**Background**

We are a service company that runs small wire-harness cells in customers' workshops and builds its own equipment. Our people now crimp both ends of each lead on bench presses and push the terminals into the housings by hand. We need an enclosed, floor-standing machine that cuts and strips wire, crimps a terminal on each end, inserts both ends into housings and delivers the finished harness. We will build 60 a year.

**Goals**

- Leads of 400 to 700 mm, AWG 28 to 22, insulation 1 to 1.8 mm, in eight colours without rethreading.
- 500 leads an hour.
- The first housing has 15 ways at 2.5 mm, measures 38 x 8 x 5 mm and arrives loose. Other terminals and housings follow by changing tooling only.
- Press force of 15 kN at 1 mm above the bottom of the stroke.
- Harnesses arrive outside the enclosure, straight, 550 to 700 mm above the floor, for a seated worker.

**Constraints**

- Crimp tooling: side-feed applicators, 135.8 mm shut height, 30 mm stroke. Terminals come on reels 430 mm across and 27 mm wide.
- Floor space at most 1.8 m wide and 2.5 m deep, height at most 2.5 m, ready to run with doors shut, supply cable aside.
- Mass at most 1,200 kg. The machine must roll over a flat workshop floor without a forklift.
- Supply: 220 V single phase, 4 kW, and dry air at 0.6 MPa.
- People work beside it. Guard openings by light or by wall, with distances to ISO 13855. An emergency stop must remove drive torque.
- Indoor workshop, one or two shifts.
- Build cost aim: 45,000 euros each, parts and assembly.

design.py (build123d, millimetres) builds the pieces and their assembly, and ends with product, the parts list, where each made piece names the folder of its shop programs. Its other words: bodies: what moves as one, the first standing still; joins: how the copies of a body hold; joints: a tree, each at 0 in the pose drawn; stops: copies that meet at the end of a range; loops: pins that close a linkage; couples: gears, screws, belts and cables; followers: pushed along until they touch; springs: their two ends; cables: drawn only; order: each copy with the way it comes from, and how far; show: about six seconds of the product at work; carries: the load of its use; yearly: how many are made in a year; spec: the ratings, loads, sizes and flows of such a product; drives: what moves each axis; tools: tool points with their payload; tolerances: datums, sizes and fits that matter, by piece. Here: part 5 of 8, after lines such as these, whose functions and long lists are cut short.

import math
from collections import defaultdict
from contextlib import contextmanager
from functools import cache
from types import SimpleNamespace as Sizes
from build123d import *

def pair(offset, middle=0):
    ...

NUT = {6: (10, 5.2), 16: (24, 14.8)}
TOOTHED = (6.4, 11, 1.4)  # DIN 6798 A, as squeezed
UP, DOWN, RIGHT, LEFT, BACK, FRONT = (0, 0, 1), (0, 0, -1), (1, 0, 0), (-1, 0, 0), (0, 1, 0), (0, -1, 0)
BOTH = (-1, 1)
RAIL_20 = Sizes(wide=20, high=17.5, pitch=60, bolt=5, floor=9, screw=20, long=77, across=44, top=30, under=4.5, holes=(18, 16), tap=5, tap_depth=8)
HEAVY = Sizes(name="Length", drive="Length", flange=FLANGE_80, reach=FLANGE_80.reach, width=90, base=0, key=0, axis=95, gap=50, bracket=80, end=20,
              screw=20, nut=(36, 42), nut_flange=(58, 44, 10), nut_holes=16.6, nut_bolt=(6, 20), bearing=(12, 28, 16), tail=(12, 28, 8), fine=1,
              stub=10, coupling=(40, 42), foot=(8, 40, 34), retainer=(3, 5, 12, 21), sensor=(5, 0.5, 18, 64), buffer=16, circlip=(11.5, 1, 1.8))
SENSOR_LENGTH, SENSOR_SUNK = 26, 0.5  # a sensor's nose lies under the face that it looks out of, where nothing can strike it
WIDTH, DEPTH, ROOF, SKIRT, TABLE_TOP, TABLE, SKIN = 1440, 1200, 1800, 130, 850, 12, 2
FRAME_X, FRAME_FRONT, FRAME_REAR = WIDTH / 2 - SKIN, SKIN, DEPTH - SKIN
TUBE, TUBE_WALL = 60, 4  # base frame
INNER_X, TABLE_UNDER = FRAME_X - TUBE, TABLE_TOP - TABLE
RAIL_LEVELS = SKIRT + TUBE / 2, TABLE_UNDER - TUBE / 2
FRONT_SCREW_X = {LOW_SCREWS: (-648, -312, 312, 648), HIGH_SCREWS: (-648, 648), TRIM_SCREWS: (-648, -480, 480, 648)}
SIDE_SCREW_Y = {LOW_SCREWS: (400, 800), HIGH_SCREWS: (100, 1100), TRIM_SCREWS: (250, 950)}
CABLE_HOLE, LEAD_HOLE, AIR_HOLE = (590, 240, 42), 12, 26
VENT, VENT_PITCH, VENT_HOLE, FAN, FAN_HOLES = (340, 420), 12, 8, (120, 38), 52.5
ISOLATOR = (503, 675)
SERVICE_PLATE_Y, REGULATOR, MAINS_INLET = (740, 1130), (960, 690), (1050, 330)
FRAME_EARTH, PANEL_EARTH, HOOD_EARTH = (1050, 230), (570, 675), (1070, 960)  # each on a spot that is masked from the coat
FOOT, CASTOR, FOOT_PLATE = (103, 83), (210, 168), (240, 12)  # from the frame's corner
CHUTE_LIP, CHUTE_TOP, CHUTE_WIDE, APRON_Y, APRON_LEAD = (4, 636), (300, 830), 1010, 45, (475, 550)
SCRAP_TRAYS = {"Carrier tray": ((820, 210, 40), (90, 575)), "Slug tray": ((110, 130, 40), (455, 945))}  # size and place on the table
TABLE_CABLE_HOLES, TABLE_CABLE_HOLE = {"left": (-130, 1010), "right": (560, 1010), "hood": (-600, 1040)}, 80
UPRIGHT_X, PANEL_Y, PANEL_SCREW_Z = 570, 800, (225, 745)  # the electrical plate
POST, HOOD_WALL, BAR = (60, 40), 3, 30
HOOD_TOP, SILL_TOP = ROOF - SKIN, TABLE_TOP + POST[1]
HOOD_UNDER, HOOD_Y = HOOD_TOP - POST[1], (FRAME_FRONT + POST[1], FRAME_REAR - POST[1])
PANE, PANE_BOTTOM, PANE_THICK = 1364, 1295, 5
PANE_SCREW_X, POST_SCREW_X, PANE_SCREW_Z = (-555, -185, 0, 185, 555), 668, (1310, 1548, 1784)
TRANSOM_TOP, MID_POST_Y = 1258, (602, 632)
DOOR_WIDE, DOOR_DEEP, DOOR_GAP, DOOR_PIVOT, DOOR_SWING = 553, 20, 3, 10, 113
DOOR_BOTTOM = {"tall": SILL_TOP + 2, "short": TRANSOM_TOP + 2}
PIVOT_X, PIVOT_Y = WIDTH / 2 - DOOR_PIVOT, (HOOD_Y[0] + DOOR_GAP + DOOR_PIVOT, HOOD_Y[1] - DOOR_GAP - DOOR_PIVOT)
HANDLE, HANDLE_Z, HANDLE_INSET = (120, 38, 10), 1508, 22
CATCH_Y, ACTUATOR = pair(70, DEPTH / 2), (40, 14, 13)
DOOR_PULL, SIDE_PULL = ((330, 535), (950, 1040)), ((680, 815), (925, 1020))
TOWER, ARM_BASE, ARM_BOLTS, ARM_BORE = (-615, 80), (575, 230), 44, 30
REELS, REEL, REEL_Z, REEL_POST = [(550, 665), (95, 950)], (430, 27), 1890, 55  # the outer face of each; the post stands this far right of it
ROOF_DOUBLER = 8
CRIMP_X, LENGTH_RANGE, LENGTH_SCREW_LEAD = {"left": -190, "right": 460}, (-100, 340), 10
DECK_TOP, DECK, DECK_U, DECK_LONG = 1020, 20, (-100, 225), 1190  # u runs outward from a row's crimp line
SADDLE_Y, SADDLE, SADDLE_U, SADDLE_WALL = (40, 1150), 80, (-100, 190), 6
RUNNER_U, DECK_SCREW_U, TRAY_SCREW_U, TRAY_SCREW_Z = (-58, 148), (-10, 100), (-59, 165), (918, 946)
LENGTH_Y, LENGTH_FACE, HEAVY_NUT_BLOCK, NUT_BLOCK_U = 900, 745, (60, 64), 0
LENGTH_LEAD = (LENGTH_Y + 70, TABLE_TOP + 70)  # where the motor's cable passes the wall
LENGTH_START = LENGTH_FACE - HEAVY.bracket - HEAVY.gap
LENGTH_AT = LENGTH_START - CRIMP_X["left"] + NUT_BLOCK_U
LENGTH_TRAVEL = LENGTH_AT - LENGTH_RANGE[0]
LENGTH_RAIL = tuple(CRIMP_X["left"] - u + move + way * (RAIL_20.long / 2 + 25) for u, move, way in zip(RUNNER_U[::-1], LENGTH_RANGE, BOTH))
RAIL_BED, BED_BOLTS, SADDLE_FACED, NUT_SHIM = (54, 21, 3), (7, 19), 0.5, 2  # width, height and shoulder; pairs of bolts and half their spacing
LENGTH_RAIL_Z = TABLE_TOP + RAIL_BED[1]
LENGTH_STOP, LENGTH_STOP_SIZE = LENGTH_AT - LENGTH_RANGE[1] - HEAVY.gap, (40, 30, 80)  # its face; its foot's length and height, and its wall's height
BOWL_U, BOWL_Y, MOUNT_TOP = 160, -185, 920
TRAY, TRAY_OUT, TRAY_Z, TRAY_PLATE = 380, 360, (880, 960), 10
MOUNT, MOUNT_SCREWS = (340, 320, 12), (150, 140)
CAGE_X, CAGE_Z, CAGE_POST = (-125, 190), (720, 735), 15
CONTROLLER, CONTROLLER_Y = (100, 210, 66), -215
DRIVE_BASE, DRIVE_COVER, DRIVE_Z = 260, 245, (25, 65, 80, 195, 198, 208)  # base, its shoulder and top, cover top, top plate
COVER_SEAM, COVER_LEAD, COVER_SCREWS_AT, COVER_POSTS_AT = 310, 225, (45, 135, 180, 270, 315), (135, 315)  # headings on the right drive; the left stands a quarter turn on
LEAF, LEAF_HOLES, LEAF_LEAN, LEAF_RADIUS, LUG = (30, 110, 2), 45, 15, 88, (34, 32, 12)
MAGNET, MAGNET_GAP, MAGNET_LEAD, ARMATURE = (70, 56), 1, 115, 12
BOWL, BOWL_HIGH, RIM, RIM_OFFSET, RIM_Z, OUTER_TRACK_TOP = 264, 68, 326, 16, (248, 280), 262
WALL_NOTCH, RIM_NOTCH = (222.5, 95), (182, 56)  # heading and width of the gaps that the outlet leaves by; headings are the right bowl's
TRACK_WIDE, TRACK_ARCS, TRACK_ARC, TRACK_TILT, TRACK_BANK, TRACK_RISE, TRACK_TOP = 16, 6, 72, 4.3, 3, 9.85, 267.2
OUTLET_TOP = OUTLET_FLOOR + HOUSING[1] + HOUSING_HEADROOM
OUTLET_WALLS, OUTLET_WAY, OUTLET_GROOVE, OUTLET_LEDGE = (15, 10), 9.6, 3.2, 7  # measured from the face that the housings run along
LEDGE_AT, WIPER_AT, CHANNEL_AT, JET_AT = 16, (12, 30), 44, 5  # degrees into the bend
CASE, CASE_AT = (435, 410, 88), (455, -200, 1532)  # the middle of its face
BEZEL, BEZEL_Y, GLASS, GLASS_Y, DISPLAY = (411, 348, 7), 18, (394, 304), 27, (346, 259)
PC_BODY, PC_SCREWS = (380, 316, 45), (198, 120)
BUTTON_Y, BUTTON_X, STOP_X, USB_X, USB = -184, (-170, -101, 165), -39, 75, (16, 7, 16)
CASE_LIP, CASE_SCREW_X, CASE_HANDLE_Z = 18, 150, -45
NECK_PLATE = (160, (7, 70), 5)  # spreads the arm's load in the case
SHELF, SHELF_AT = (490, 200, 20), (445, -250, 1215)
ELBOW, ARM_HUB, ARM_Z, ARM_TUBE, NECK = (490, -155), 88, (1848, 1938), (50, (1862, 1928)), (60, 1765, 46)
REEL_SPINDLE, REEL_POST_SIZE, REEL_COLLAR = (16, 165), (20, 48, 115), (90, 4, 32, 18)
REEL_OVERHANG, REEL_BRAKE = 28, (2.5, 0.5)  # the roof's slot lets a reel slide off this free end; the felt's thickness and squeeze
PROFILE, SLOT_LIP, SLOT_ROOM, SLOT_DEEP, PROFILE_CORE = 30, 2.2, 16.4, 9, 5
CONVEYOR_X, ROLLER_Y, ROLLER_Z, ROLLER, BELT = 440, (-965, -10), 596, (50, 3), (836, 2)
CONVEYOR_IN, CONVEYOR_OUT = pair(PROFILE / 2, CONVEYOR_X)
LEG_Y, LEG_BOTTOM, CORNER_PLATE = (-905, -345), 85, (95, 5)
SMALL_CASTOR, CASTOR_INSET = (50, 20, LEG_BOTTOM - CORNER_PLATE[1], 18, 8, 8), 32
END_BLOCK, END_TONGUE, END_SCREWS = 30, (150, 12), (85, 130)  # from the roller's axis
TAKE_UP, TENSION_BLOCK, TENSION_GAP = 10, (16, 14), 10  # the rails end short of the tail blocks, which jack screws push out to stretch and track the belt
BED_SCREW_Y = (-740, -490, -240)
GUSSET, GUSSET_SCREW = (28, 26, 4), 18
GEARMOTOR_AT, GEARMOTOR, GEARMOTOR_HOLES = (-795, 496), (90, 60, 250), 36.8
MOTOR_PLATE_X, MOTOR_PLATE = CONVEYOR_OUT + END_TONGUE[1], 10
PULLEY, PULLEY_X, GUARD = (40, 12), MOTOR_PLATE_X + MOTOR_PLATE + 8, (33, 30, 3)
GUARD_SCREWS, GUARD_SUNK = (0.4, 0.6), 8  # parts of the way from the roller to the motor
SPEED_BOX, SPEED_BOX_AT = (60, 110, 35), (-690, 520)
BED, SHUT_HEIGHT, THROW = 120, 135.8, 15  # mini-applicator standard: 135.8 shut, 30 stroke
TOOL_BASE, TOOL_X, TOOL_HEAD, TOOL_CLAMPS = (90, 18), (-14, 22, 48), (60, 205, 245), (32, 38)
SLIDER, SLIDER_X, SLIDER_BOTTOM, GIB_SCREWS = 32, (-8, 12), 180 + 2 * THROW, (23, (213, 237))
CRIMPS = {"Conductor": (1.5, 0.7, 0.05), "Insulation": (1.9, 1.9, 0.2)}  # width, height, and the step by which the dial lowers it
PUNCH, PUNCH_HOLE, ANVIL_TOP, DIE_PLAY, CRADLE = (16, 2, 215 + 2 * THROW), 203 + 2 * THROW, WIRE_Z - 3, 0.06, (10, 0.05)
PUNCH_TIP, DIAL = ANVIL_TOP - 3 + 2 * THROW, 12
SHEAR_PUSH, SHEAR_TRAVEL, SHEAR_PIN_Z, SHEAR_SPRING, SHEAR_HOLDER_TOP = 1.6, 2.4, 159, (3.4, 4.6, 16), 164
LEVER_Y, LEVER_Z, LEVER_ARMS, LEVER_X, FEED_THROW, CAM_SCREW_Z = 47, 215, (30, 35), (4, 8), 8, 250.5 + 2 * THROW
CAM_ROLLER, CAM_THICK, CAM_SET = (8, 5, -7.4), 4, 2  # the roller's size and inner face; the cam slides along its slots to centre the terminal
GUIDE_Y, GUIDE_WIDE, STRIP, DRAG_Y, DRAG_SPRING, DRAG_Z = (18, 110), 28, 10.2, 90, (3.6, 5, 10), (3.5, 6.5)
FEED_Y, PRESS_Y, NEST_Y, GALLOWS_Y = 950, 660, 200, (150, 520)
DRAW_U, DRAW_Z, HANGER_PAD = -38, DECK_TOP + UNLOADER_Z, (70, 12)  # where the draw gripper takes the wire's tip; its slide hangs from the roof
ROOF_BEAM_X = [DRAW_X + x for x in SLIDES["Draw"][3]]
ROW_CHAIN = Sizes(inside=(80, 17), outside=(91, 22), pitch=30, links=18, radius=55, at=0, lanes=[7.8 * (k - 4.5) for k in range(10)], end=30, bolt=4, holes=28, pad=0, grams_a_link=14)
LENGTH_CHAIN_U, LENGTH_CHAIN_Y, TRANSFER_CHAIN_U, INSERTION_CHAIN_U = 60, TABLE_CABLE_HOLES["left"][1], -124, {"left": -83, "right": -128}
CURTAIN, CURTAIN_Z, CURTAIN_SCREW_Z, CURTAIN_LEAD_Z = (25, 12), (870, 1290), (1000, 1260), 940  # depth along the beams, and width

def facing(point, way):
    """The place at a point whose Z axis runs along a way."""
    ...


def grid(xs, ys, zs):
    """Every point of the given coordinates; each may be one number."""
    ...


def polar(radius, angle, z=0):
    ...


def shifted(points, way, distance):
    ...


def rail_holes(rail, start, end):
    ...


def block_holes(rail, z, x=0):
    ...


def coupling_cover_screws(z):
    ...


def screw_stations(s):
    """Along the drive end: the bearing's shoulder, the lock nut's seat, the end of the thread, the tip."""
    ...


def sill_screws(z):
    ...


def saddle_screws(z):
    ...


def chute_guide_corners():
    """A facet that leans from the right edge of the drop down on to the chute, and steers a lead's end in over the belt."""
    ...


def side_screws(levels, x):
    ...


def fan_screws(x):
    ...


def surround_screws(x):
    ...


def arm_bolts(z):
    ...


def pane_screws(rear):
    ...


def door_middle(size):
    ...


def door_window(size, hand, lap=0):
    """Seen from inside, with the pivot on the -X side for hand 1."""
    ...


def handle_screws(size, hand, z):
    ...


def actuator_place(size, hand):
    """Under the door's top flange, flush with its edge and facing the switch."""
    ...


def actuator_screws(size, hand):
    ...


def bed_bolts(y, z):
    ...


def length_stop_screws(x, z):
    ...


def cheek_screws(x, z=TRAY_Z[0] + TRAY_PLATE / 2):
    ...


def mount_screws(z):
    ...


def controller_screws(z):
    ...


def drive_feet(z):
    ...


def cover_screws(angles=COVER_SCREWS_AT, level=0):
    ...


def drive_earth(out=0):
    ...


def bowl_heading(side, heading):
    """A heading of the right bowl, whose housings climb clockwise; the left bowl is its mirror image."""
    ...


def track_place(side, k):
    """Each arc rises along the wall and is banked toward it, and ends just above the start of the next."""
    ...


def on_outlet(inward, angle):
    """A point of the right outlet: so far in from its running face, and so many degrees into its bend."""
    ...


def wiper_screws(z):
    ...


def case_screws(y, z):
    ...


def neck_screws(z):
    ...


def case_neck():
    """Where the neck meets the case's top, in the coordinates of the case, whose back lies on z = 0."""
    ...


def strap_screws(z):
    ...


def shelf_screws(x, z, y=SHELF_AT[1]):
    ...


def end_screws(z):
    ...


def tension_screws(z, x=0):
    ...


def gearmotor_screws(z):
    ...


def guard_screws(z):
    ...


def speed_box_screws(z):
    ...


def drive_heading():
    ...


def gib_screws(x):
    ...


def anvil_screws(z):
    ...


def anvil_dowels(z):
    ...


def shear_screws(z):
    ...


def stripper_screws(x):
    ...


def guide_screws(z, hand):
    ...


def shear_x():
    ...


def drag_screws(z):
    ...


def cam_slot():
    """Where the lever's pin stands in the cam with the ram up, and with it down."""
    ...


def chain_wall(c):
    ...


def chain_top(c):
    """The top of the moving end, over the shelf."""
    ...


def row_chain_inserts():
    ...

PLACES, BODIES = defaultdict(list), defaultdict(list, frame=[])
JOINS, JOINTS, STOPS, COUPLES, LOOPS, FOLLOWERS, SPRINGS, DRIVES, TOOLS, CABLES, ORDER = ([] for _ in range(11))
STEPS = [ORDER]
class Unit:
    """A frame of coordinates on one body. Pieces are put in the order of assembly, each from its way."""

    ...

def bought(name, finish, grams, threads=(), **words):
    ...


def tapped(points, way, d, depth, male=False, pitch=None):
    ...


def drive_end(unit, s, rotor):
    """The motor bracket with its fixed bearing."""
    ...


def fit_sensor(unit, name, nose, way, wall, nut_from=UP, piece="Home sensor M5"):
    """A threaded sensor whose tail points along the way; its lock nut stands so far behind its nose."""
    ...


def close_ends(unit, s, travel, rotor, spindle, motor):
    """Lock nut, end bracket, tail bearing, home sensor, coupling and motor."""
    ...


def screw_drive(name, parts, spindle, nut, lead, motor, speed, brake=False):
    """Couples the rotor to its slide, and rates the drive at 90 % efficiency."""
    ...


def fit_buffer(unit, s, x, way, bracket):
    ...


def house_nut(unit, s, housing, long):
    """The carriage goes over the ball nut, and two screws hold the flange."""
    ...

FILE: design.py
def fit_row_chain(shop, row):
    """The lead length's chain lies on the table, with spacers between its moving end and the deck."""
    unit = CHAIN_UNITS["lead length"] = shop.at(Pos(CRIMP_X["left"] - LENGTH_CHAIN_U, LENGTH_CHAIN_Y, TABLE_TOP) * Rot(0, 0, 180))
    upper = unit.on(row.body).at(Pos(0, 0, chain_top(ROW_CHAIN)) * Rot(180, 0, 0))
    unit.put("Length chain half")
    unit.screws(ROW_CHAIN.bolt, 10, grid(0, pair(ROW_CHAIN.holes), chain_wall(ROW_CHAIN)), UP, "Button")
    upper.put("Length chain half", way=DOWN)
    upper.several("Mount spacer", row_chain_inserts(), DOWN)


MOTORS, SENSORS, CARRIAGES, DRIVE_UNITS, CHAIN_UNITS = {}, {}, {}, {}, {}  # where the cables start and run
TORQUE = {"Servo 150 W": (0.48, 1.4), "Servo 400 W": (1.27, 3.8), "Stepper": (1.0, 1.2), "Cutter servo": (1.27, 3.8),
          "Servo 750 W": (2.39, 7.2), "Press servo": (2.39, 7.2)}  # N m, rated and peak


def screw_set(s, travel, lead, hands="ball screw"):
    """The entries of a bought ball screw and of its nut."""
    name, (_, nut, thread, _) = f"{hands} {s.screw} x {lead} C7, cut to length, ends machined", screw_stations(s)
    grams = round(0.0058 * s.screw ** 2 * (travel + 2 * s.gap + s.bracket / 2))
    return bought(name, "steel", grams, tapped([(nut, 0, 0)], LEFT, s.bearing[0], nut - thread, True, s.fine)), bought(name, "steel", round(s.nut[0] ** 2 / 4))


def chain_entry(c, links, threads=()):
    """So many links of a bought energy chain."""
    name = f"energy chain {c.inside[1]} x {c.inside[0]}, R{c.radius}, {c.links} links of {c.pitch} mm, with end brackets and tie combs"
    return bought(name, "black plastic", round(c.grams_a_link * links), threads)


def rail_entry(rail, name, length):
    return bought(name, "steel", round(0.0068 * rail.wide * rail.high * length))


def block_entry(rail, name, grams):
    return bought(name, "steel", grams, tapped(block_holes(rail, rail.top), DOWN, rail.tap, rail.tap_depth))


GUIDE_12, GUIDE_15, GUIDE_20 = (f"linear guide {kind} with wipers" for kind in ("MGW12C", "EGW15CA", "HGH20CA"))
MOTOR_NAME = {"Servo 150 W": "AC servo motor 220 V 150 W 0.48 N m, 17 bit encoder",
              "Servo 400 W": "AC servo motor 220 V 400 W 1.27 N m, 17 bit encoder", "Stepper": "closed-loop stepper motor NEMA 24, 48 V 3 A 1 N m, pilot 36, shaft 10",
              "Cutter servo": "AC servo motor 220 V 400 W 1.27 N m, 17 bit encoder, 24 V brake", "Servo 750 W": "AC servo motor 220 V 750 W 2.39 N m, 17 bit encoder, keyed shaft",
              "Press servo": "AC servo motor 220 V 750 W 2.39 N m, 17 bit encoder, 24 V brake"}


FRONT_FACE = Plane.XZ.location  # (x, z) of the cabinet, with Z toward the viewer
RIGHT_FACE = Plane.YZ.location
HALF_TURN = Pos(0, DEPTH, 0) * Rot(0, 0, 180)  # takes the right side to the left, and the front to the rear


def castor(unit, name, kind, sizes, place):
    wheel, _, high, trail = sizes[:4]
    unit.at(place).joint(name, "hinge", (0, -trail, wheel / 2 - high), RIGHT)
    return unit.moving(kind, "fork", "wheel", name, place, DOWN)


def panel_fitting(unit, name, place, nut=None):
    """A head through the panel from the front, and its nut from behind."""
    unit.at(place).put(f"{name} head")
    unit.at(place).put(f"{nut or name} nut", way=DOWN, travel=40)


def earth_stud(unit, point, way, panel):
    """A welded stud; its toothed washer bites the bare metal, and locks the nut."""
    unit.several("Earth stud", [point], way, 20, weld=panel)
    unit.several("Toothed washer", [point], way, 25)
    unit.several("Nut M6", shifted([point], way, TOOTHED[2]), way, 25)


def build_base(shop):
    sides = Location(), HALF_TURN
    legs = [shop.put("Base leg", Pos(sx * (FRAME_X - TUBE / 2), y, SKIRT) * Rot(0, 0, 90 - 90 * sx)) for sx in BOTH for y in pair(DEPTH / 2 - FRAME_FRONT - TUBE / 2, DEPTH / 2)]
    rails = {}
    for level, name in enumerate(("Low", "High")):
        z = RAIL_LEVELS[level]
        long = [shop.at(turn).put(f"{name} long rail", Pos(0, FRAME_FRONT + TUBE / 2, z), FRONT, weld=legs[k::2]) for k, turn in enumerate(sides)]
        side = [shop.at(turn).put(f"{name} side rail", Pos(FRAME_X - TUBE / 2, DEPTH / 2, z) * Rot(0, 0, 90), RIGHT, weld=legs[2 - 2 * k:4 - 2 * k]) for k, turn in enumerate(sides)]
        rails[name] = long + side
        if not level:
            floor = shop.put("Base floor", Pos(0, DEPTH / 2, SKIRT + TUBE), travel=700, weld=rails[name])
    shop.put("Service plate", Pos(INNER_X - SKIN, 0, 0) * RIGHT_FACE, [(-3, 0, 0), (0, 0, 700)], weld=[rails["Low"][2], rails["High"][2]])
    uprights = [shop.put("Upright", Pos(x, PANEL_Y - TUBE / 2, SKIRT + TUBE + SKIN), travel=700, weld=floor) for x in pair(UPRIGHT_X)]
    for x, upright in zip(pair(UPRIGHT_X), uprights):
        shop.several("Weld sleeve", grid(x, PANEL_Y, PANEL_SCREW_Z), BACK, 20, weld=upright)
    table = shop.put("Table", Pos(0, 0, TABLE_UNDER), weld=rails["High"] + uprights)
    corners = [(sx, sy) for sx in BOTH for sy in BOTH]
    for leg, (sx, sy) in zip(legs, corners):
        corner = Plane((sx * FRAME_X, DEPTH / 2 + sy * (DEPTH / 2 - FRAME_FRONT), SKIRT - FOOT_PLATE[1] * (sx * sy > 0)), x_dir=(-sx, 0, 0), z_dir=(0, 0, sx * sy))
        shop.put("Foot plate", corner.location, DOWN, weld=[rails["Low"][sy > 0], rails["Low"][2 + (sx < 0)]])
    with shop.group("Chute", [(0, 0, -70), (0, -500, 0)]):
        chute = shop.put("Chute")
        cheeks = [shop.put("Chute cheek", Pos(side * (CHUTE_WIDE + SKIN) / 2 - SKIN / 2, 0, 0) * RIGHT_FACE, (side, 0, 0), weld=chute) for side in BOTH]
        shop.put("Chute apron", way=DOWN, weld=cheeks)
        shop.put("Chute guide", chute_guide_corners()[0].location, weld=chute)
    JOINS.extend([cheek, table, "weld"] for cheek in cheeks)
    shop.several("Cable collar", [(*p, TABLE_TOP) for p in TABLE_CABLE_HOLES.values()], UP, snap=table)
    for name, (_, at) in SCRAP_TRAYS.items():
        shop.put(name, Pos(*at, TABLE_TOP), rests=table)
    for k, (sx, sy) in enumerate(corners, 1):
        foot, wheel = ((sx * (FRAME_X - x), DEPTH / 2 + sy * (DEPTH / 2 - FRAME_FRONT - y)) for x, y in (FOOT, CASTOR))
        with shop.group(f"Foot {k}", DOWN):
            shop.step([shop.copy(f"Foot {part}", Pos(*foot, 0)) for part in ("pad", "disc", "stud")])
            shop.put("Nut M16", Pos(*foot, SKIRT - FOOT_PLATE[1] - NUT[16][1]))
        shop.put("Nut M16", Pos(*foot, SKIRT), [(0, 0, 28), (-250 * sx, 0, 0), (0, 0, -60)])
        castor(shop, f"cabinet castor {k}", "Cabinet castor", CABINET_CASTOR, Pos(*wheel, SKIRT - FOOT_PLATE[1]))


def build_length_axis(shop):
    """Rails, saddles and the ball screw that move the left row."""
    row = shop.joint("lead length", "slide", (CRIMP_X["left"], LENGTH_Y, TABLE_TOP + HEAVY.axis), RIGHT, LENGTH_RANGE)
    under, rotor = DECK_TOP - DECK, "lead length rotor"
    for y in SADDLE_Y:
        shop.put("Rail bed", Pos(0, y, TABLE_TOP))
        shop.screws(6, 20, bed_bolts(y, TABLE_TOP + 9), UP, room=20)
        shop.put("Length rail", Pos(0, y, LENGTH_RAIL_Z))
        shop.screws(RAIL_20.bolt, RAIL_20.screw, grid(rail_holes(RAIL_20, *LENGTH_RAIL), y, LENGTH_RAIL_Z + RAIL_20.floor), UP)
        for u in RUNNER_U:
            row.put("Length rail block", Pos(CRIMP_X["left"] - u, y, LENGTH_RAIL_Z), LEFT, 500)
        saddle = row.at(Pos(CRIMP_X["left"], y, under) * Rot(0, 0, 180))
        saddle.put("Moving saddle")
        floor = LENGTH_RAIL_Z + RAIL_20.top + SADDLE_WALL - SADDLE_FACED - under
        saddle.several("Button screw M5x12", [p for u in RUNNER_U for p in block_holes(RAIL_20, floor, u)], UP, 150)
        shop.put("Fixed saddle", Pos(CRIMP_X["right"], y, under))
    shop.several("Cap screw M8x16", saddle_screws(TABLE_TOP + SADDLE_WALL), UP, 180)
    unit = shop.at(Pos(LENGTH_START, LENGTH_Y, TABLE_TOP) * Rot(0, 0, 180))
    unit.joint(rotor, "hinge", (-HEAVY.gap, 0, HEAVY.axis), RIGHT)
    _, inner = drive_end(unit, HEAVY, rotor)
    moving = unit.on(row.body).at(Pos(LENGTH_AT, 0, 0))
    with unit.group("Length spindle", RIGHT):
        spindle = unit.on(rotor).copy("Length ball screw", Pos(0, 0, HEAVY.axis), press=inner)
        nut = moving.copy("Length ball nut", Pos(HEAVY_NUT_BLOCK[0] / 2, 0, HEAVY.axis))
        unit.step([spindle, nut])
        house_nut(moving, HEAVY, "Length nut block", HEAVY_NUT_BLOCK[0])
    end, parts = close_ends(unit, HEAVY, LENGTH_TRAVEL, rotor, spindle, "Servo 750 W")
    unit.put("Coupling cover", Pos(0, 0, HEAVY.axis + HEAVY.width / 2))
    unit.screws(4, 10, coupling_cover_screws(HEAVY.axis + HEAVY.width / 2 + SKIN), UP, "Button")
    moving.put("Nut shim", Pos(0, 0, under - TABLE_TOP - NUT_SHIM))
    stop = unit.put("Length stop", Pos(LENGTH_STOP, 0, 0), BACK, 100)
    unit.screws(8, 40, length_stop_screws(LENGTH_STOP, LENGTH_STOP_SIZE[1]), UP)
    fit_sensor(unit, "length limit", (LENGTH_STOP - SENSOR_SUNK, -HEAVY.sensor[2], HEAVY.sensor[3]), LEFT, HEAVY.end - SENSOR_SUNK)
    buffers = fit_buffer(unit, HEAVY, LENGTH_TRAVEL + HEAVY.gap, LEFT, end), fit_buffer(unit, HEAVY, LENGTH_STOP, RIGHT, stop)
    STOPS.extend({"joint": "lead length", "at": at, "between": ["Length nut block-1", buffer]} for at, buffer in zip(LENGTH_RANGE, buffers))
    fit_row_chain(shop, row)
    screw_drive("lead length", parts, spindle, nut, -LENGTH_SCREW_LEAD, "Servo 750 W", 250)
    return row

def build_hood_frame(shop):
    x, ends = FRAME_X - POST[0] / 2, pair(DEPTH / 2 - FRAME_FRONT - POST[1] / 2, DEPTH / 2)
    with shop.group("Hood", [(0, 0, 2), (40, 0, 0), (0, 0, 700)]):  # the right sill slides in under the deck
        posts = [shop.put("Hood post", Pos(sx * x, y, TABLE_TOP) * Rot(0, 0, 90 - 90 * sx)) for sx in BOTH for y in ends]
        tops = [shop.put("Roof side rail", Pos(sx * x, DEPTH / 2, HOOD_UNDER) * Rot(0, 0, 90 - 90 * sx), weld=posts[sx + 1:sx + 3]) for sx in BOTH]
        tops += [shop.at(turn).put("Roof cross rail", Pos(0, ends[0], HOOD_UNDER + POST[1] / 2), weld=posts[k::2]) for k, turn in enumerate((Location(), HALF_TURN))]
        bar = shop.put("Pane rail", Pos(0, FRAME_FRONT + BAR / 2, PANE_SCREW_Z[0]), FRONT, weld=posts[::2])
        mullion = shop.put("Mullion", Pos(0, FRAME_FRONT + BAR / 2, PANE_SCREW_Z[0] + BAR / 2), FRONT, weld=[bar, tops[2]])
        long_sill = shop.at(HALF_TURN).put("Left sill", Pos(x, 0, TABLE_TOP), DOWN, weld=posts[:2])
        sills = [shop.put(name, Pos(x, 0, TABLE_TOP), DOWN, weld=post) for name, post in zip(("Right sill", "Sill stub"), posts[2:])]
        middle = shop.put("Mid post", Pos(FRAME_X - BAR / 2, MID_POST_Y[0] + BAR / 2, SILL_TOP), RIGHT, weld=sills[0])
        transom = shop.put("Transom", Pos(FRAME_X - BAR / 2, 0, TRANSOM_TOP), RIGHT, weld=[middle, posts[3]])
        earth_stud(shop, (FRAME_X, *HOOD_EARTH), LEFT, shop.put("Entry panel", Pos(FRAME_X, 0, 0) * RIGHT_FACE, RIGHT, weld=[middle, transom, posts[3]]))
        for beam_x in ROOF_BEAM_X:
            tops.append(shop.put("Roof beam", Pos(beam_x, 0, HOOD_UNDER), weld=tops[2:4]))
            hanger = shop.put("Draw hanger", Pos(beam_x, FEED_Y, DRAW_Z + HANGER_PAD[1]), DOWN, weld=tops[-1])
            shop.put("Hanger pad", Pos(beam_x, FEED_Y, DRAW_Z), DOWN, weld=hanger)
        roof = shop.put("Roof", Pos(0, 0, HOOD_TOP), weld=tops)
        shop.put("Roof doubler", Pos(0, 0, HOOD_TOP - ROOF_DOUBLER), DOWN, weld=roof)
        for sx, rail, under in zip(BOTH, tops, ([(long_sill, SILL_TOP)] * 2, [(sills[0], SILL_TOP), (transom, TRANSOM_TOP)])):
            shop.several("Weld sleeve", grid(sx * PIVOT_X, PIVOT_Y, HOOD_UNDER), DOWN, 20, weld=rail)
            for y, (sill, z) in zip(PIVOT_Y, under):
                shop.several("Weld sleeve", [(sx * PIVOT_X, y, z)], UP, 20, weld=sill)
        for rear, turn in enumerate((Location(), HALF_TURN)):
            face, middle = shop.at(turn * Pos(0, FRAME_FRONT, 0) * FRONT_FACE), PANE_SCREW_Z[1]
            walls = [posts[rear + 2 * ((x > 0) != rear)] if abs(x) == POST_SCREW_X else tops[2 + rear] if z > middle else bar if z < middle else mullion for x, z, _ in pane_screws(rear)]
            face.step([face.copy("Rivet nut", Pos(point), crimp=wall) for point, wall in zip(pane_screws(rear), walls)], UP, 20)
        build_wire_entry(shop)
        build_post_curtain(shop, posts[0])
    shop.screws(8, 12, sill_screws(TABLE_TOP + HOOD_WALL), UP, room=POST[1])


def build_post_curtain(shop, post):
    """A receiver on two corner brackets, inside the left front post."""
    corner = shop.at(Pos(-INNER_X, FRAME_FRONT + CURTAIN[1], 0))
    corner.several("Rivet nut", grid(0, GUSSET_SCREW, CURTAIN_SCREW_Z), RIGHT, 20, crimp=post)
    for z in CURTAIN_SCREW_Z:
        corner.put("Gusset", Pos(0, 0, z) * Rot(-90, 0, 0), RIGHT, 30)
    corner.screws(5, 12, grid(GUSSET[2], GUSSET_SCREW, CURTAIN_SCREW_Z), RIGHT, "Button")
    corner.put("Light curtain", Pos(GUSSET_SCREW, -CURTAIN[1] / 2, 0), FRONT)
    corner.screws(5, 12, grid(GUSSET_SCREW, GUSSET[2], CURTAIN_SCREW_Z), BACK, "Button")


def hang_door(shop, name, piece, size, hand, pane):
    """A door of the right side; hand 1 pivots at the rear."""
    y, low = PIVOT_Y[hand > 0], DOOR_BOTTOM[size]
    shop.put("Door switch", Pos(FRAME_X - POST[0] / 2, CATCH_Y[hand > 0], HOOD_UNDER), RIGHT)
    shop.screws(3, 25, grid(FRAME_X - POST[0] / 2, pair(14, CATCH_Y[hand > 0]), HOOD_UNDER - 14), DOWN)
    catch = BODIES[shop.body][-3]
    door = shop.joint(name, "hinge", (PIVOT_X, y, low), (0, 0, hand), (0, DOOR_SWING))
    leaf = door.at(Plane((WIDTH / 2, y + hand * (DOOR_PIVOT - DOOR_WIDE / 2), door_middle(size)), x_dir=FRONT, z_dir=LEFT).location)
    shop.put("Door washer", Pos(PIVOT_X, y, low - 2), RIGHT)
    with leaf.group(name, DOWN):
        frame = leaf.put(piece)
        glass = leaf.put(pane, Pos(sum(door_window(size, hand)[0]) / 2, 0, SKIN), glue=frame)
        leaf.put("Handle", facing(handle_screws(size, hand, 0)[0], DOWN) * Pos(0, -HANDLE[0] / 2, 0), DOWN)
        leaf.screws(5, 12, handle_screws(size, hand, SKIN), UP, "Button")
        leaf.put("Door actuator", Pos(actuator_place(size, hand)))
        leaf.screws(3, 8, actuator_screws(size, hand), BACK, "Button")
        if pane == "Pull pane":
            door.put("Door pull", Pos(WIDTH / 2 - SKIN, *(sum(ends) / 2 for ends in DOOR_PULL)) * RIGHT_FACE, RIGHT, snap=glass)
    shop.put("Door washer", Pos(PIVOT_X, y, HOOD_UNDER - 2), RIGHT)
    for z, way in ((low - 2, UP), (HOOD_UNDER, DOWN)):
        shop.put("Door pivot", facing((PIVOT_X, y, z), way), [(0, 0, 20 * way[2]), (-28, 0, 0)] + [(0, 0, 1600 - z), (-100, 0, 0)])
    STOPS.append({"joint": name, "at": 0, "between": [frame, catch]})
    return catch


def close_cabinet(shop):
    service = shop.at(Pos(INNER_X, 0, 0) * RIGHT_FACE)
    service.step([service.copy("Clinch nut", Pos(y, REGULATOR[1] + 35, 0), press="Service plate-1") for y in pair(20, REGULATOR[0])], DOWN, 10)
    earth_stud(service, (*FRAME_EARTH, -SKIN), DOWN, "Service plate-1")
    service.put("Air regulator", Pos(*REGULATOR, 0))
    service.screws(4, 12, grid(pair(20, REGULATOR[0]), REGULATOR[1] + 35, 3), UP)
    service.put("Air grommet", Pos(REGULATOR[0] + 70, REGULATOR[1], 0), snap="Service plate-1")
    panel_fitting(service, "Mains gland", Pos(*MAINS_INLET, 0))
    panel_fitting(shop, "Mains gland", facing((APRON_LEAD[0], APRON_Y - SKIN / 2, APRON_LEAD[1]), FRONT))
    for turn, name in ((Location(), "Right panel"), (HALF_TURN, "Left panel")):
        side, right = shop.at(turn), name == "Right panel"
        with side.group(name, RIGHT):
            panel = side.put(name)
            if right:
                earth_stud(side, (FRAME_X, *PANEL_EARTH), LEFT, panel)
                side.put("Fan", Pos(FRAME_X, *VENT) * RIGHT_FACE, LEFT)
                side.screws(4, 10, fan_screws(WIDTH / 2), RIGHT, "Button")
                panel_fitting(side, "Isolator", Pos(WIDTH / 2, *ISOLATOR) * RIGHT_FACE)
        side.put("Side trim", way=RIGHT)
        covered = surround_screws(WIDTH / 2) if right else []
        side.screws(4, 10, [p for p in side_screws(SIDE_SCREW_Y, WIDTH / 2) if p not in covered], RIGHT, "Button")
    shop.put("Surround", Pos(WIDTH / 2, 0, 0) * RIGHT_FACE, RIGHT)
    shop.screws(4, 10, surround_screws(WIDTH / 2 + SKIN), RIGHT, "Button")
    for turn, name in ((Location(), "Front panel"), (HALF_TURN, "Rear panel")):
        end = shop.at(turn * Pos(0, FRAME_FRONT, 0) * FRONT_FACE)
        panel = end.put(name)
        end.put("Front trim")
        end.screws(4, 10, [(x, z, SKIN) for z, row in FRONT_SCREW_X.items() for x in row], UP, "Button")
        if name == "Front panel":
            end.put("Grommet", Pos(*CABLE_HOLE[:2], SKIN), snap=panel)
    shop.put("Side pull", Pos(WIDTH / 2, *(sum(ends) / 2 for ends in SIDE_PULL)) * RIGHT_FACE, RIGHT, snap="Entry panel-1")
    shop.put("Small grommet", Pos(WIDTH / 2, *LENGTH_LEAD) * RIGHT_FACE, RIGHT, snap="Entry panel-1")
    hang_door(shop, "right front door", "Front door", "tall", -1, "Pull pane")
    hang_door(shop, "right rear door", "Short door", "short", 1, "Short pane")
    hang_door(shop.at(HALF_TURN), "left rear door", "Front door", "tall", -1, "Door pane")
    hang_door(shop.at(HALF_TURN), "left front door", "Mirrored door", "tall", 1, "Door pane")
    front, rear = (shop.at(turn * Pos(0, FRAME_FRONT, 0) * FRONT_FACE) for turn in (Location(), HALF_TURN))
    front.put("Front pane")
    front.screws(5, 16, shifted(pane_screws(False), UP, PANE_THICK), UP, "Button")
    with rear.group("Rear wall"):
        rear.put("Rear pane", Pos(0, 0, -3), DOWN, glue=rear.put("Rear wall"))
    rear.screws(5, 12, shifted(pane_screws(True), UP, SKIN), UP, "Button")


CABINET_CASTOR = (75, 46, 105, 28, 12, 16)  # wheel, width, height, trail, stem, its length; clear of the floor once the feet are down
FOOT_NAME, GLAND_NAME, ISOLATOR_NAME = "levelling foot M16, 125 mm, with damping pad", "cable gland M20, for 6 to 12 mm", "rotary isolator 2 pole 250 V 32 A"


def mirrored(side):
    """Turns a flat piece over, so that its X runs outward on the left as well."""
    return Rot(0, 90 - 90 * side, 0)


def build_bowl_feeder(unit, name, side):
    """About the bowl's axis, with z = 0 on the mounting plate. The leaves lean back from the way up the spiral, so the bowl rises as it swings that way."""
    _, _, top, _, under, plate_top = DRIVE_Z
    middle = (top + under) / 2
    stations = [Rot(0, 0, angle) * Pos(0, -LEAF_RADIUS, middle) * Rot(0, 0, 90 - 90 * side) * Rot(90, 0, 0) for angle in (15, 135, 255)]
    drive = DRIVE_UNITS[name] = unit.at(Rot(0, 0, 45 - 45 * side))
    base = drive.put("Drive base")
    for station in stations:
        drive.put("Spring lug", station, weld=base)
    for angle in COVER_POSTS_AT:
        drive.put("Cover post", Rot(0, 0, angle) * Pos(DRIVE_COVER / 2 - SKIN - 0.2, 0, top), weld=base)
    drive.put("Feeder magnet", Pos(0, 0, top))
    drive.screws(6, 20, grid(pair(MAGNET[0] / 2 + 8), 0, top + 6), UP)
    with drive.group(f"{name} top plate"):
        plate = drive.put("Top plate", Pos(0, 0, under))
        drive.put("Armature", Pos(0, 0, under - ARMATURE), DOWN, weld=plate)
        for station in stations:
            drive.put("Spring lug", station * Rot(0, 0, 180), DOWN, weld=plate)
    for station in stations:
        leaf = drive.at(station * Rot(0, 0, -LEAF_LEAN) * Rot(0, 90, 0))
        leaf.put("Leaf spring", way=(-side, 0, 0))
        for way in BOTH:
            leaf.screws(6, 20, [(0, -way * LEAF_HOLES, way * LEAF[2] / 2)], (0, 0, way))
    cover = drive.put("Drive cover", travel=150)
    drive.several("Small grommet", [polar(DRIVE_COVER / 2, COVER_LEAD, MAGNET_LEAD)], polar(1, COVER_LEAD), snap=cover)
    for point, way in cover_screws() + cover_screws(COVER_POSTS_AT, 1):
        drive.screws(4, 10, [point], way, "Button")
    for out in (0, TOOTHED[2]):  # one on each side of the earth lead's lug
        drive.several("Toothed washer", [drive_earth(out)], FRONT, 20)
    drive.screws(6, 20, [drive_earth(2 * TOOTHED[2])], FRONT)
    unit.step([unit.copy("Drive foot", Pos(p)) for p in drive_feet(0)], DOWN)
    with unit.group(f"{name} bowl"):
        floor = unit.put("Bowl floor", Pos(0, 0, plate_top))
        wall = unit.put("Bowl wall", Pos(0, 0, plate_top + SKIN) * bowl_heading(side, WALL_NOTCH[0]), weld=floor)
        for k in range(TRACK_ARCS):
            arc = unit.copy("Bowl track" if k else f"{name.title()} ramp", track_place(side, k), weld=wall if k else [wall, floor])
            unit.step([arc], UP, 100)
        outer = unit.put("Outer track", Pos(0, 0, OUTER_TRACK_TOP - SKIN / 2) * mirrored(side), weld=wall)
        unit.put("Bowl rim", Pos(side * RIM_OFFSET, 0, RIM_Z[0]) * bowl_heading(side, RIM_NOTCH[0]), weld=outer)
        unit.put(f"{name.title()} outlet", weld=outer)
        unit.put("Wiper", Pos(0, 0, OUTLET_TOP + SKIN / 2) * mirrored(side))
        unit.screws(3, 8, [(side * x, y, z) for x, y, z in wiper_screws(OUTLET_TOP + SKIN)], UP, "Button")
        x, y = on_outlet(-OUTLET_WALLS[1] / 2, JET_AT)
        unit.put("Air jet", Pos(side * x, y, OUTLET_TOP))
    unit.put("Bowl washer", Pos(0, 0, plate_top + SKIN))
    unit.screws(8, 20, [(0, 0, plate_top + SKIN + 4)], UP)


def build_feeder(row, name, side):
    """A bracket on the row's front saddle, with the bowl on it and two controllers in the cage below."""
    unit = row.at(Pos(CRIMP_X[name] + side * BOWL_U, 0, 0))
    outward = lambda points: [(side * x, y, z) for x, y, z in points]
    floor_top = TRAY_Z[0] + TRAY_PLATE
    with unit.group(f"{name} bracket", FRONT):
        floor = unit.put("Tray floor", Pos(0, 0, TRAY_Z[0] + TRAY_PLATE / 2) * mirrored(side))
        inset = CAGE_POST / 2 + 6
        corners = grid((CAGE_X[0] + inset, CAGE_X[1] - inset - 4), (inset - TRAY_OUT, -TRAY_PLATE - inset), CAGE_Z[1])
        posts = [unit.put("Cage post", Pos(p), DOWN, weld=floor) for p in outward(corners)]
        unit.put("Cage shelf", Pos(side * sum(CAGE_X) / 2, (-TRAY_OUT - TRAY_PLATE) / 2, CAGE_Z[1]) * Rot(180, 0, 0), DOWN, weld=posts)
        unit.put("Cage back", Pos(side * sum(CAGE_X) / 2, CAGE_POST / 2 + SKIN - TRAY_PLATE - inset, 0) * FRONT_FACE, BACK, weld=posts[1::2])
        with unit.group(f"{name} bracket's cheeks", BACK, TRAY_OUT):
            back = unit.put("Tray back", Pos(0, -TRAY_PLATE / 2, 0) * FRONT_FACE * mirrored(side))
            for way in BOTH:
                unit.put("Tray cheek", Pos(way * (TRAY - TRAY_PLATE) / 2 - TRAY_PLATE / 2, 0, 0) * RIGHT_FACE, FRONT, weld=back)
        for way in BOTH:
            unit.screws(5, 16, cheek_screws(way * TRAY / 2), (way, 0, 0), "Button")
    unit.screws(6, 20, outward(grid([u - BOWL_U for u in TRAY_SCREW_U], -TRAY_PLATE, TRAY_SCREW_Z)), FRONT)
    x = side * controller_screws(0)[0][0]
    for z, roll, head, way, length in ((CAGE_Z[1] + CONTROLLER[2] / 2, 0, CAGE_Z[1] - 3, DOWN, 12), (TRAY_Z[0] - CONTROLLER[2] / 2, 180, floor_top, UP, 16)):
        place = Pos(x, CONTROLLER_Y, z) * Rot(0, 0, 90 - 90 * side) * Rot(roll, 0, 0)
        unit.step([unit.copy("Feeder controller case", place), unit.copy("Feeder controller face", place)], [(0, 0, 7 if way == DOWN else -7), (side * 140, 0, 0)])
        unit.screws(5, length, outward(controller_screws(head)), way, "Button")
    unit.several("Mount spacer", mount_screws(floor_top), UP)
    bowl = unit.at(Pos(0, BOWL_Y, MOUNT_TOP))
    with bowl.group(f"{name} feeder", travel=100):
        build_bowl_feeder(bowl, name, side)
        bowl.put("Mount plate", Pos(0, 0, -MOUNT[2]), DOWN)
        bowl.screws(8, 20, drive_feet(-MOUNT[2]), DOWN)
    unit.screws(8, 40, mount_screws(MOUNT_TOP), UP)


CONTROLLER_NAME = "vibratory feeder controller 220 V 1.5 A"


def build_screen(shop):
    base = shop.at(Pos(*ARM_BASE, 0))
    arm = base.joint("arm swing", "hinge", (0, 0, ARM_Z[0]), UP, (-15, 130), holds_by=["Arm base-1", "Arm boom-1"])  # stops set just short of the hood
    screen = Unit(Pos(*ELBOW, 0), arm.body).joint("screen swivel", "hinge", (0, 0, ARM_Z[0]), UP, (-25, 40), holds_by=["Arm boom-1", "Arm neck-1"])
    heading = math.degrees(math.atan2(ELBOW[1] - ARM_BASE[1], ELBOW[0] - ARM_BASE[0]))
    shop.step([base.copy("Arm base", Pos(0, 0, ROOF)), arm.copy("Arm boom", Rot(0, 0, heading)), screen.copy("Arm neck")], UP, 100)
    for bolt in arm_bolts(ROOF + 10):
        shop.screws(8, 20, [bolt], UP)
    hung, (wide, high, deep) = shop.on(screen.body), CASE
    face = hung.at(Pos(CASE_AT) * FRONT_FACE)
    case = face.at(Pos(0, 0, -SKIN - deep))
    with case.group("Screen case"):
        case.put("Screen case")
        for side in BOTH:
            case.put("Handle", Pos(side * wide / 2, 0, deep + CASE_HANDLE_Z) * Rot(0, side * 90, 0), (side, 0, 0))
            case.screws(5, 12, grid(side * (wide / 2 - SKIN), pair(HANDLE[0] / 2), deep + CASE_HANDLE_Z), (-side, 0, 0), "Button")
        hung.put("Shelf strap", Pos(CASE_AT[0], 0, 0), BACK)
        case.screws(5, 12, strap_screws(SKIN), UP, "Button")
        shelf = hung.put("Shelf", Pos(SHELF_AT), FRONT, 200)
        hung.screws(5, 12, shelf_screws(CASE_AT[0], SHELF_AT[2] + SKIN), UP, "Button", 30)
    x, y, z = case_neck()
    case.put("Neck plate", Pos(x, y - SKIN, z) * FRONT_FACE, FRONT, 20)
    case.screws(5, 16, [(x + u, y - SKIN - NECK_PLATE[2], z + v) for u, v, _ in neck_screws(0)], FRONT, "Button")
    with face.group("Screen front"):
        front = face.put("Screen front", Rot(0, 180, 0))
        for side in BOTH:
            nuts = [face.copy("Clinch nut", facing(point, (0, side, 0)), press=front) for point in case_screws(side * (high / 2 - SKIN - 0.2), -12)]
            face.step(nuts, (0, -side, 0), 10)
        face.put("USB socket", Pos(USB_X, BUTTON_Y, 0), snap=front)
        pc = face.copy("Panel PC case", Pos(0, BEZEL_Y, 0))
        face.step([pc, *(face.copy(f"Panel PC {part}", Pos(0, BEZEL_Y, 0), glue=pc) for part in ("glass", "display"))])
        face.screws(4, 6, grid(pair(PC_SCREWS[0]), pair(PC_SCREWS[1], BEZEL_Y), -SKIN), DOWN, "Button")
        for x in BUTTON_X:
            panel_fitting(face, "Push button", Pos(x, BUTTON_Y, 0))
        panel_fitting(face, "Stop button", Pos(STOP_X, BUTTON_Y, 0), "Push button")
    for side in BOTH:
        face.screws(4, 10, case_screws(side * high / 2, -12), (0, side, 0), "Button")
    hung.put("Keyboard", Pos(SHELF_AT) * Pos(-45, -25, SKIN), [(0, 0, 25), (0, -200, 0)], rests=shelf)
    hung.put("Mouse", Pos(SHELF_AT) * Pos(185, -25, SKIN), [(0, 0, 25), (0, -200, 0)], rests=shelf)


def build_roof_fittings(shop):
    tower = shop.at(Pos(*TOWER, ROOF))
    tower.step([tower.copy(f"Tower {part}") for part in ("pole", "body")])
    tower.put("Mains gland nut", way=DOWN)
    for name, (x, y) in zip(("right reel", "left reel"), REELS):
        hub = shop.at(Pos(x, y, REEL_Z) * Plane((0, 0, 0), x_dir=UP, z_dir=RIGHT).location)
        with hub.group(name + " on its spindle", [(250, 0, 0)]):
            reel = hub.joint(name, "hinge", (0, 0, 0), UP)
            hub.put("Reel spindle", Pos(0, 0, -REEL[1] - REEL_OVERHANG))
            reel.put("Terminal reel")
            hub.put("Reel brake", Pos(0, 0, -REEL_BRAKE[1]), travel=120)
            for z, flip, screw, long in ((REEL_BRAKE[0] - REEL_BRAKE[1], 0, "Set screw M5x8", 8), (-REEL[1] - 0.03, 180, "Thumb screw", 12)):
                collar = hub.at(Pos(0, 0, z) * Rot(flip, 0, 0))
                collar.put("Reel collar", travel=120)
                collar.several(screw, [(REEL_SPINDLE[0] / 2 + long, 0, sum(REEL_COLLAR[1::2]) / 2)], RIGHT)
            shop.put("Reel post", Pos(x + REEL_POST, y, ROOF), RIGHT, 80)
            shop.several("Set screw M5x8", [(x + REEL_POST, y, REEL_Z + REEL_SPINDLE[0] / 2 + 8)], UP)
        shop.screws(8, 16, grid(x + REEL_POST, pair(14, y), HOOD_TOP), DOWN, room=60)


ARM_NAME, PC_NAME, TOWER_NAME = "pendant arm 44/60, 30 kg, two friction swivels with settable stops", "panel PC 17 inch touch, 24 V 40 W", "signal tower 24 V, three colours, with buzzer"
BUTTON_NAME, STOP_NAME = "push button 19 mm 24 V, two contacts", "emergency stop button 19 mm, two break contacts"


def slot_nuts(unit, points, face, along):
    """Nuts slid along a slot; face is the way the slot looks."""
    for point in points:
        unit.put("Slot nut", Plane(point, x_dir=Vector(along).cross(Vector(face)), z_dir=face).location, along, 1000)


def build_conveyor(shop):
    low, rail_under = LEG_BOTTOM + PROFILE / 2, ROLLER_Z - PROFILE
    top, reach = LEG_BOTTOM + PROFILE, PROFILE / 2 + GUSSET_SCREW
    corners = [(sx, y, sy) for sx in BOTH for y, sy in zip(LEG_Y, (1, -1))]  # sy points to the other leg
    with shop.group("Conveyor", FRONT):
        for sx, y, sy in corners:
            x = sx * CONVEYOR_X
            shop.put("Conveyor leg", Pos(x, y, LEG_BOTTOM))
            slot_nuts(shop, grid(x, y + sy * PROFILE / 2, (top + GUSSET_SCREW, rail_under - GUSSET_SCREW)), (0, sy, 0), UP)
            slot_nuts(shop, [(sx * CONVEYOR_IN, y, top + GUSSET_SCREW)], (-sx, 0, 0), UP)
        for y in LEG_Y:
            with shop.group(f"Cross rail at {-y}", DOWN):
                shop.put("Conveyor cross rail", facing((-CONVEYOR_IN, y, low), RIGHT))
                slot_nuts(shop, grid(pair(CONVEYOR_X - reach), y, top), UP, RIGHT)
                slot_nuts(shop, grid(pair(CONVEYOR_X - 64), y, LEG_BOTTOM), DOWN, RIGHT)
        for sx in BOTH:
            with shop.group(f"Lower rail {sx + 2}", DOWN):
                shop.put("Conveyor low rail", facing((sx * CONVEYOR_X, LEG_Y[0] + PROFILE / 2, low), BACK))
                slot_nuts(shop, grid(sx * CONVEYOR_X, (LEG_Y[0] + reach, LEG_Y[1] - reach), top), UP, BACK)
                slot_nuts(shop, grid(sx * CONVEYOR_X, (LEG_Y[0] + 64, LEG_Y[1] - 64), LEG_BOTTOM), DOWN, BACK)
        for k, (sx, y, sy) in enumerate(corners, 1):
            x, under = sx * CONVEYOR_X, LEG_BOTTOM - CORNER_PLATE[1]
            shop.put("Corner plate", Pos(x, y, under) * Rot(0, 0, {(-1, 1): 0, (1, 1): 90, (1, -1): 180, (-1, -1): 270}[sx, sy]), DOWN)
            shop.screws(6, 20, [(x, y, under)], DOWN)
            shop.screws(5, 12, [(x - sx * 64, y, under), (x, y + sy * 64, under)], DOWN, "Button")
            place = Pos(x - sx * CASTOR_INSET, y + sy * CASTOR_INSET, under) * Rot(0, 0, -25)
            castor(shop, f"conveyor castor {k}", "Conveyor castor", SMALL_CASTOR, place)
            STEPS[-1][-1]["put"].append(shop.copy("Conveyor castor brake", place))
            gusset(shop, (x, y + sy * PROFILE / 2, top), (0, sy, 0), UP)
            gusset(shop, (sx * CONVEYOR_IN, y, top), (-sx, 0, 0), UP)
        with shop.group("Conveyor top"):
            build_conveyor_top(shop)
        for sx, y, sy in corners:
            gusset(shop, (sx * CONVEYOR_X, y + sy * PROFILE / 2, rail_under), (0, sy, 0), DOWN)
        build_conveyor_drive(shop)


def gusset(shop, corner, along, up):
    unit = shop.at(Plane(corner, x_dir=along, z_dir=up).location)
    unit.put("Gusset", way=(1, 0, 1), travel=30)
    unit.screws(5, 12, [(GUSSET_SCREW, 0, GUSSET[2])], UP, "Button", 25)
    unit.screws(5, 12, [(GUSSET[2], 0, GUSSET_SCREW)], RIGHT, "Button", 25)


def build_conveyor_top(shop):
    reach, jack = PROFILE / 2 + GUSSET_SCREW, END_TONGUE[0] + TENSION_GAP + TENSION_BLOCK[0] / 2
    shop.put("Belt bed", Pos(0, 0, ROLLER_Z))
    for sx in BOTH:
        with shop.group(f"Side rail {sx + 2}", (sx, 0, 0)):
            shop.put("Conveyor side rail", facing((sx * CONVEYOR_X, ROLLER_Y[0] + END_BLOCK, ROLLER_Z), BACK))
            slot_nuts(shop, grid(sx * CONVEYOR_IN, BED_SCREW_Y, ROLLER_Z + PROFILE / 2), (-sx, 0, 0), BACK)
            slot_nuts(shop, grid(sx * CONVEYOR_X, (LEG_Y[0] + reach, LEG_Y[1] - reach), ROLLER_Z - PROFILE), DOWN, BACK)
            along = sorted([y + sy * s for y, sy in zip(ROLLER_Y, (1, -1)) for s in END_SCREWS] + [ROLLER_Y[1] - jack])
            slot_nuts(shop, grid(sx * CONVEYOR_OUT, along, pair(PROFILE / 2, ROLLER_Z)), (sx, 0, 0), BACK)
        shop.several("Toothed washer", grid(sx * (CONVEYOR_IN - SKIN), BED_SCREW_Y, ROLLER_Z + PROFILE / 2), (-sx, 0, 0), 20)
        shop.screws(5, 12, grid(sx * (CONVEYOR_IN - SKIN - TOOTHED[2]), BED_SCREW_Y, ROLLER_Z + PROFILE / 2), (-sx, 0, 0), "Button")
    tubes = []
    for name, y, sy in zip(("conveyor roller", "tail roller"), ROLLER_Y, (1, -1)):
        roller = shop.joint(name, "hinge", (0, y, ROLLER_Z), RIGHT)
        with roller.group(name, (0, -sy, 0)):
            tubes.append(roller.put("Roller tube", facing((5 - CONVEYOR_IN, y, ROLLER_Z), RIGHT)))
            plugs = [roller.several("Drive plug" if sx + sy == 2 else "Roller plug", [(sx * (CONVEYOR_IN - 5), y, ROLLER_Z)], (sx, 0, 0), weld=tubes[-1])[0] for sx in BOTH]
        for sx, plug in zip(BOTH, plugs):
            end = shop.at(Plane((sx * CONVEYOR_IN, y, ROLLER_Z), x_dir=(0, sy, 0), z_dir=(sx, 0, 0)).location)
            with end.group(f"{name} end {sx + 2}"):
                _, inner = end.moving("Bearing 6001", "outer ring", "inner ring", name, way=DOWN, press=end.put("End block"))
            JOINS.append([inner, plug, "press"])
            if sx + sy == 2:
                shop.put("Motor plate", Pos(MOTOR_PLATE_X, 0, 0) * RIGHT_FACE, RIGHT)
            plate = MOTOR_PLATE * (sx + sy == 2)
            end.screws(5, 20 + plate, end_screws(PROFILE + END_TONGUE[1] + plate), UP)
            if sy < 0:
                long, thick = TENSION_BLOCK
                end.put("Tension block", Pos(jack, 0, PROFILE))
                end.screws(5, 20, tension_screws(PROFILE + thick, jack), UP)
                with end.group(f"Jack screw {sx + 2}", RIGHT, 60):
                    end.screws(6, 35, [(END_TONGUE[0] + 35, 0, PROFILE + thick / 2)], RIGHT)
                    end.put("Nut M6", facing((jack + long / 2, 0, PROFILE + thick / 2), RIGHT), LEFT)
    belt = shop.put("Conveyor belt", Pos(0, 0, ROLLER_Z) * RIGHT_FACE, "wound")
    COUPLES.append({"follows": "tail roller", "drive": "conveyor roller", "between": tubes[::-1], "belt": belt})


def build_conveyor_drive(shop):
    side = shop.at(Pos(MOTOR_PLATE_X, 0, 0) * RIGHT_FACE)
    motor = side.joint("conveyor", "hinge", (*GEARMOTOR_AT, 0), UP)
    parts = side.moving("Gearmotor", "case", "shaft", "conveyor", Pos(*GEARMOTOR_AT, 0), [(0, 0, -45), (0, -150, 0)])
    side.screws(6, 20, gearmotor_screws(MOTOR_PLATE), UP)
    z = PULLEY_X - MOTOR_PLATE_X
    pulleys = [side.on("conveyor roller").put("Conveyor pulley", Pos(ROLLER_Y[0], ROLLER_Z, z), clamp="Drive plug-1"),
               motor.put("Conveyor pulley", Pos(*GEARMOTOR_AT, z), clamp=parts[1])]
    line = Pos(ROLLER_Y[0], ROLLER_Z, 0) * Rot(0, 0, drive_heading())
    belt = side.put("Drive belt", line * Pos(0, 0, z + PULLEY[1] / 2), "wound")
    side.put("Belt guard", line * Pos(0, 0, MOTOR_PLATE))
    side.screws(4, 30, guard_screws(MOTOR_PLATE + GUARD[1] - GUARD_SUNK), UP, room=GUARD_SUNK + 5)
    side.put("Speed controller", Pos(*SPEED_BOX_AT, MOTOR_PLATE))
    side.screws(4, 16, speed_box_screws(0), DOWN)
    COUPLES.append({"follows": "conveyor roller", "drive": "conveyor", "between": pulleys, "belt": belt})
    DRIVES.append({"joint": "conveyor", "by": parts, "rated": 9, "peak": 12, "speed": 300, "brake": False})


CASTOR_NAME, GEARMOTOR_NAME = "stem castor 50 mm with brake", "AC motor 220 V 60 W with gearbox 30:1"


def side_plane(x, hand=1):
    """(y, z) of the press on the plane at x, turned over for the other hand."""
    return Plane((x, 0, 0), x_dir=(0, hand, 0), z_dir=(hand, 0, 0)).location

def build_applicator(unit, name, ram, hand):
    """A side-feed applicator; hand 1 takes the strip from +Y."""
    flat = lambda x0, thick: side_plane(x0 + thick * (hand < 0), hand)
    floor, middle = BED + TOOL_BASE[1], sum(shear_x()) / 2
    body = unit.put("Applicator body")
    unit.several("Dowel 3x16", anvil_dowels(floor + 7), DOWN, press=body)
    unit.put("Anvil", way=[(0, 0, 8), (-60, 0, 0)])
    floating = unit.joint(f"{name} shear", "slide", (middle, 0, SHEAR_PIN_Z), DOWN, (0, SHEAR_TRAVEL))
    with unit.group(f"{name} shear and holder", LEFT):
        holder, shear = unit.put("Shear holder"), floating.put("Floating shear", way=RIGHT)
        pin, = unit.several("Dowel 3x10", [(TOOL_X[0] + 10, 0, SHEAR_PIN_Z)], LEFT, press=holder)
        spring = unit.put("Shear spring", Pos(middle, 0, floor), DOWN)
    guide = unit.put("Strip guide", Rot(0, 0, 90 - 90 * hand), (0, hand, 0))
    unit.screws(4, 16, anvil_screws(BED + 10) + shear_screws(BED + 10) + guide_screws(BED + 10, hand), DOWN)
    unit.put("Stripper", way=LEFT)
    unit.screws(3, 35, stripper_screws(TOOL_X[2]), RIGHT)
    table = unit.at(Rot(0, 0, 90 - 90 * hand))
    unit.put("Drag plate", Pos(0, hand * DRAG_Y, ANVIL_TOP))
    table.several("Drag spring", drag_screws(ANVIL_TOP + DRAG_Z[1]), UP, 20)
    table.screws(3, 25, drag_screws(ANVIL_TOP + DRAG_Z[1] + DRAG_SPRING[2]), UP)
    with ram.group(f"{name} tool slide", LEFT):
        ram.put("Tool slide")
        for k, crimp in enumerate(CRIMPS):
            ram.put(f"{crimp} dial", side_plane(-k * PUNCH[1]) * Pos(0, PUNCH[2] + DIAL / 2, 0), LEFT)
            ram.put(f"{crimp} crimper", side_plane(-k * PUNCH[1]), LEFT)
        blade = ram.put("Cut-off blade", side_plane(-2 * PUNCH[1]), LEFT)
        ram.screws(4, 10, [(-PUNCH[1], 0, PUNCH[2] + DIAL / 2)], LEFT, "Button")
        ram.screws(5, 12, [(-2 * PUNCH[1], 0, PUNCH_HOLE)], LEFT, "Button")
    unit.put("Gib", side_plane(SLIDER_X[0] - 6), LEFT)
    unit.screws(5, 16, gib_screws(SLIDER_X[0] - 6), LEFT)
    pivot, toe = (LEVER_X[1], hand * LEVER_Y, LEVER_Z), (LEVER_X[0], hand * LEVER_Y, LEVER_Z - LEVER_ARMS[1])
    lever = unit.joint(f"{name} feed lever", "hinge", pivot, (hand, 0, 0))
    finger = lever.joint(f"{name} feed finger", "hinge", toe, (hand, 0, 0), (-30, 30))
    with lever.group(f"{name} lever and finger", [(0, 0, 3), (-60, 0, 0)]):
        lever.put("Feed lever", side_plane(LEVER_X[0]) * Pos(*pivot[1:], 0))
        lever.several("Cam pin", [(CAM_ROLLER[2], hand * LEVER_Y, LEVER_Z + LEVER_ARMS[0])], LEFT)
        pawl = finger.put("Feed finger", flat(LEVER_X[0] - 3.1, 3) * Pos(LEVER_Y, toe[2], 0), LEFT)
        lever.several("Finger pivot", [toe], LEFT)
    unit.several("Lever pivot", [(LEVER_X[1] + 0.1, *pivot[1:])], LEFT)
    ram.put("Feed cam", flat(SLIDER_X[0] + 0.05 - CAM_THICK, CAM_THICK), LEFT)
    ram.screws(4, 10, grid(SLIDER_X[0] + 0.05 - CAM_THICK, pair(9), CAM_SCREW_Z), LEFT, "Button")
    (y0, z0), (y1, z1) = cam_slot()
    LOOPS.append({"between": [ram.body, lever.body], "type": "slot", "at": unit.point((-10, hand * y0, z0)), "axis": unit.way(RIGHT), "along": unit.way((0, hand * (y1 - y0), z1 - z0))})
    FOLLOWERS.append({"joint": finger.body, "between": [pawl, guide], "toward": 1})
    FOLLOWERS.append({"joint": floating.body, "between": [shear, blade], "toward": -1})
    SPRINGS.append({"copy": spring, "from": unit.lead((middle, 0, floor)), "to": floating.lead((middle, 0, floor + SHEAR_SPRING[2]))})
    STOPS.extend({"joint": floating.body, "at": at, "between": [shear, pin]} for at in (0, SHEAR_TRAVEL))
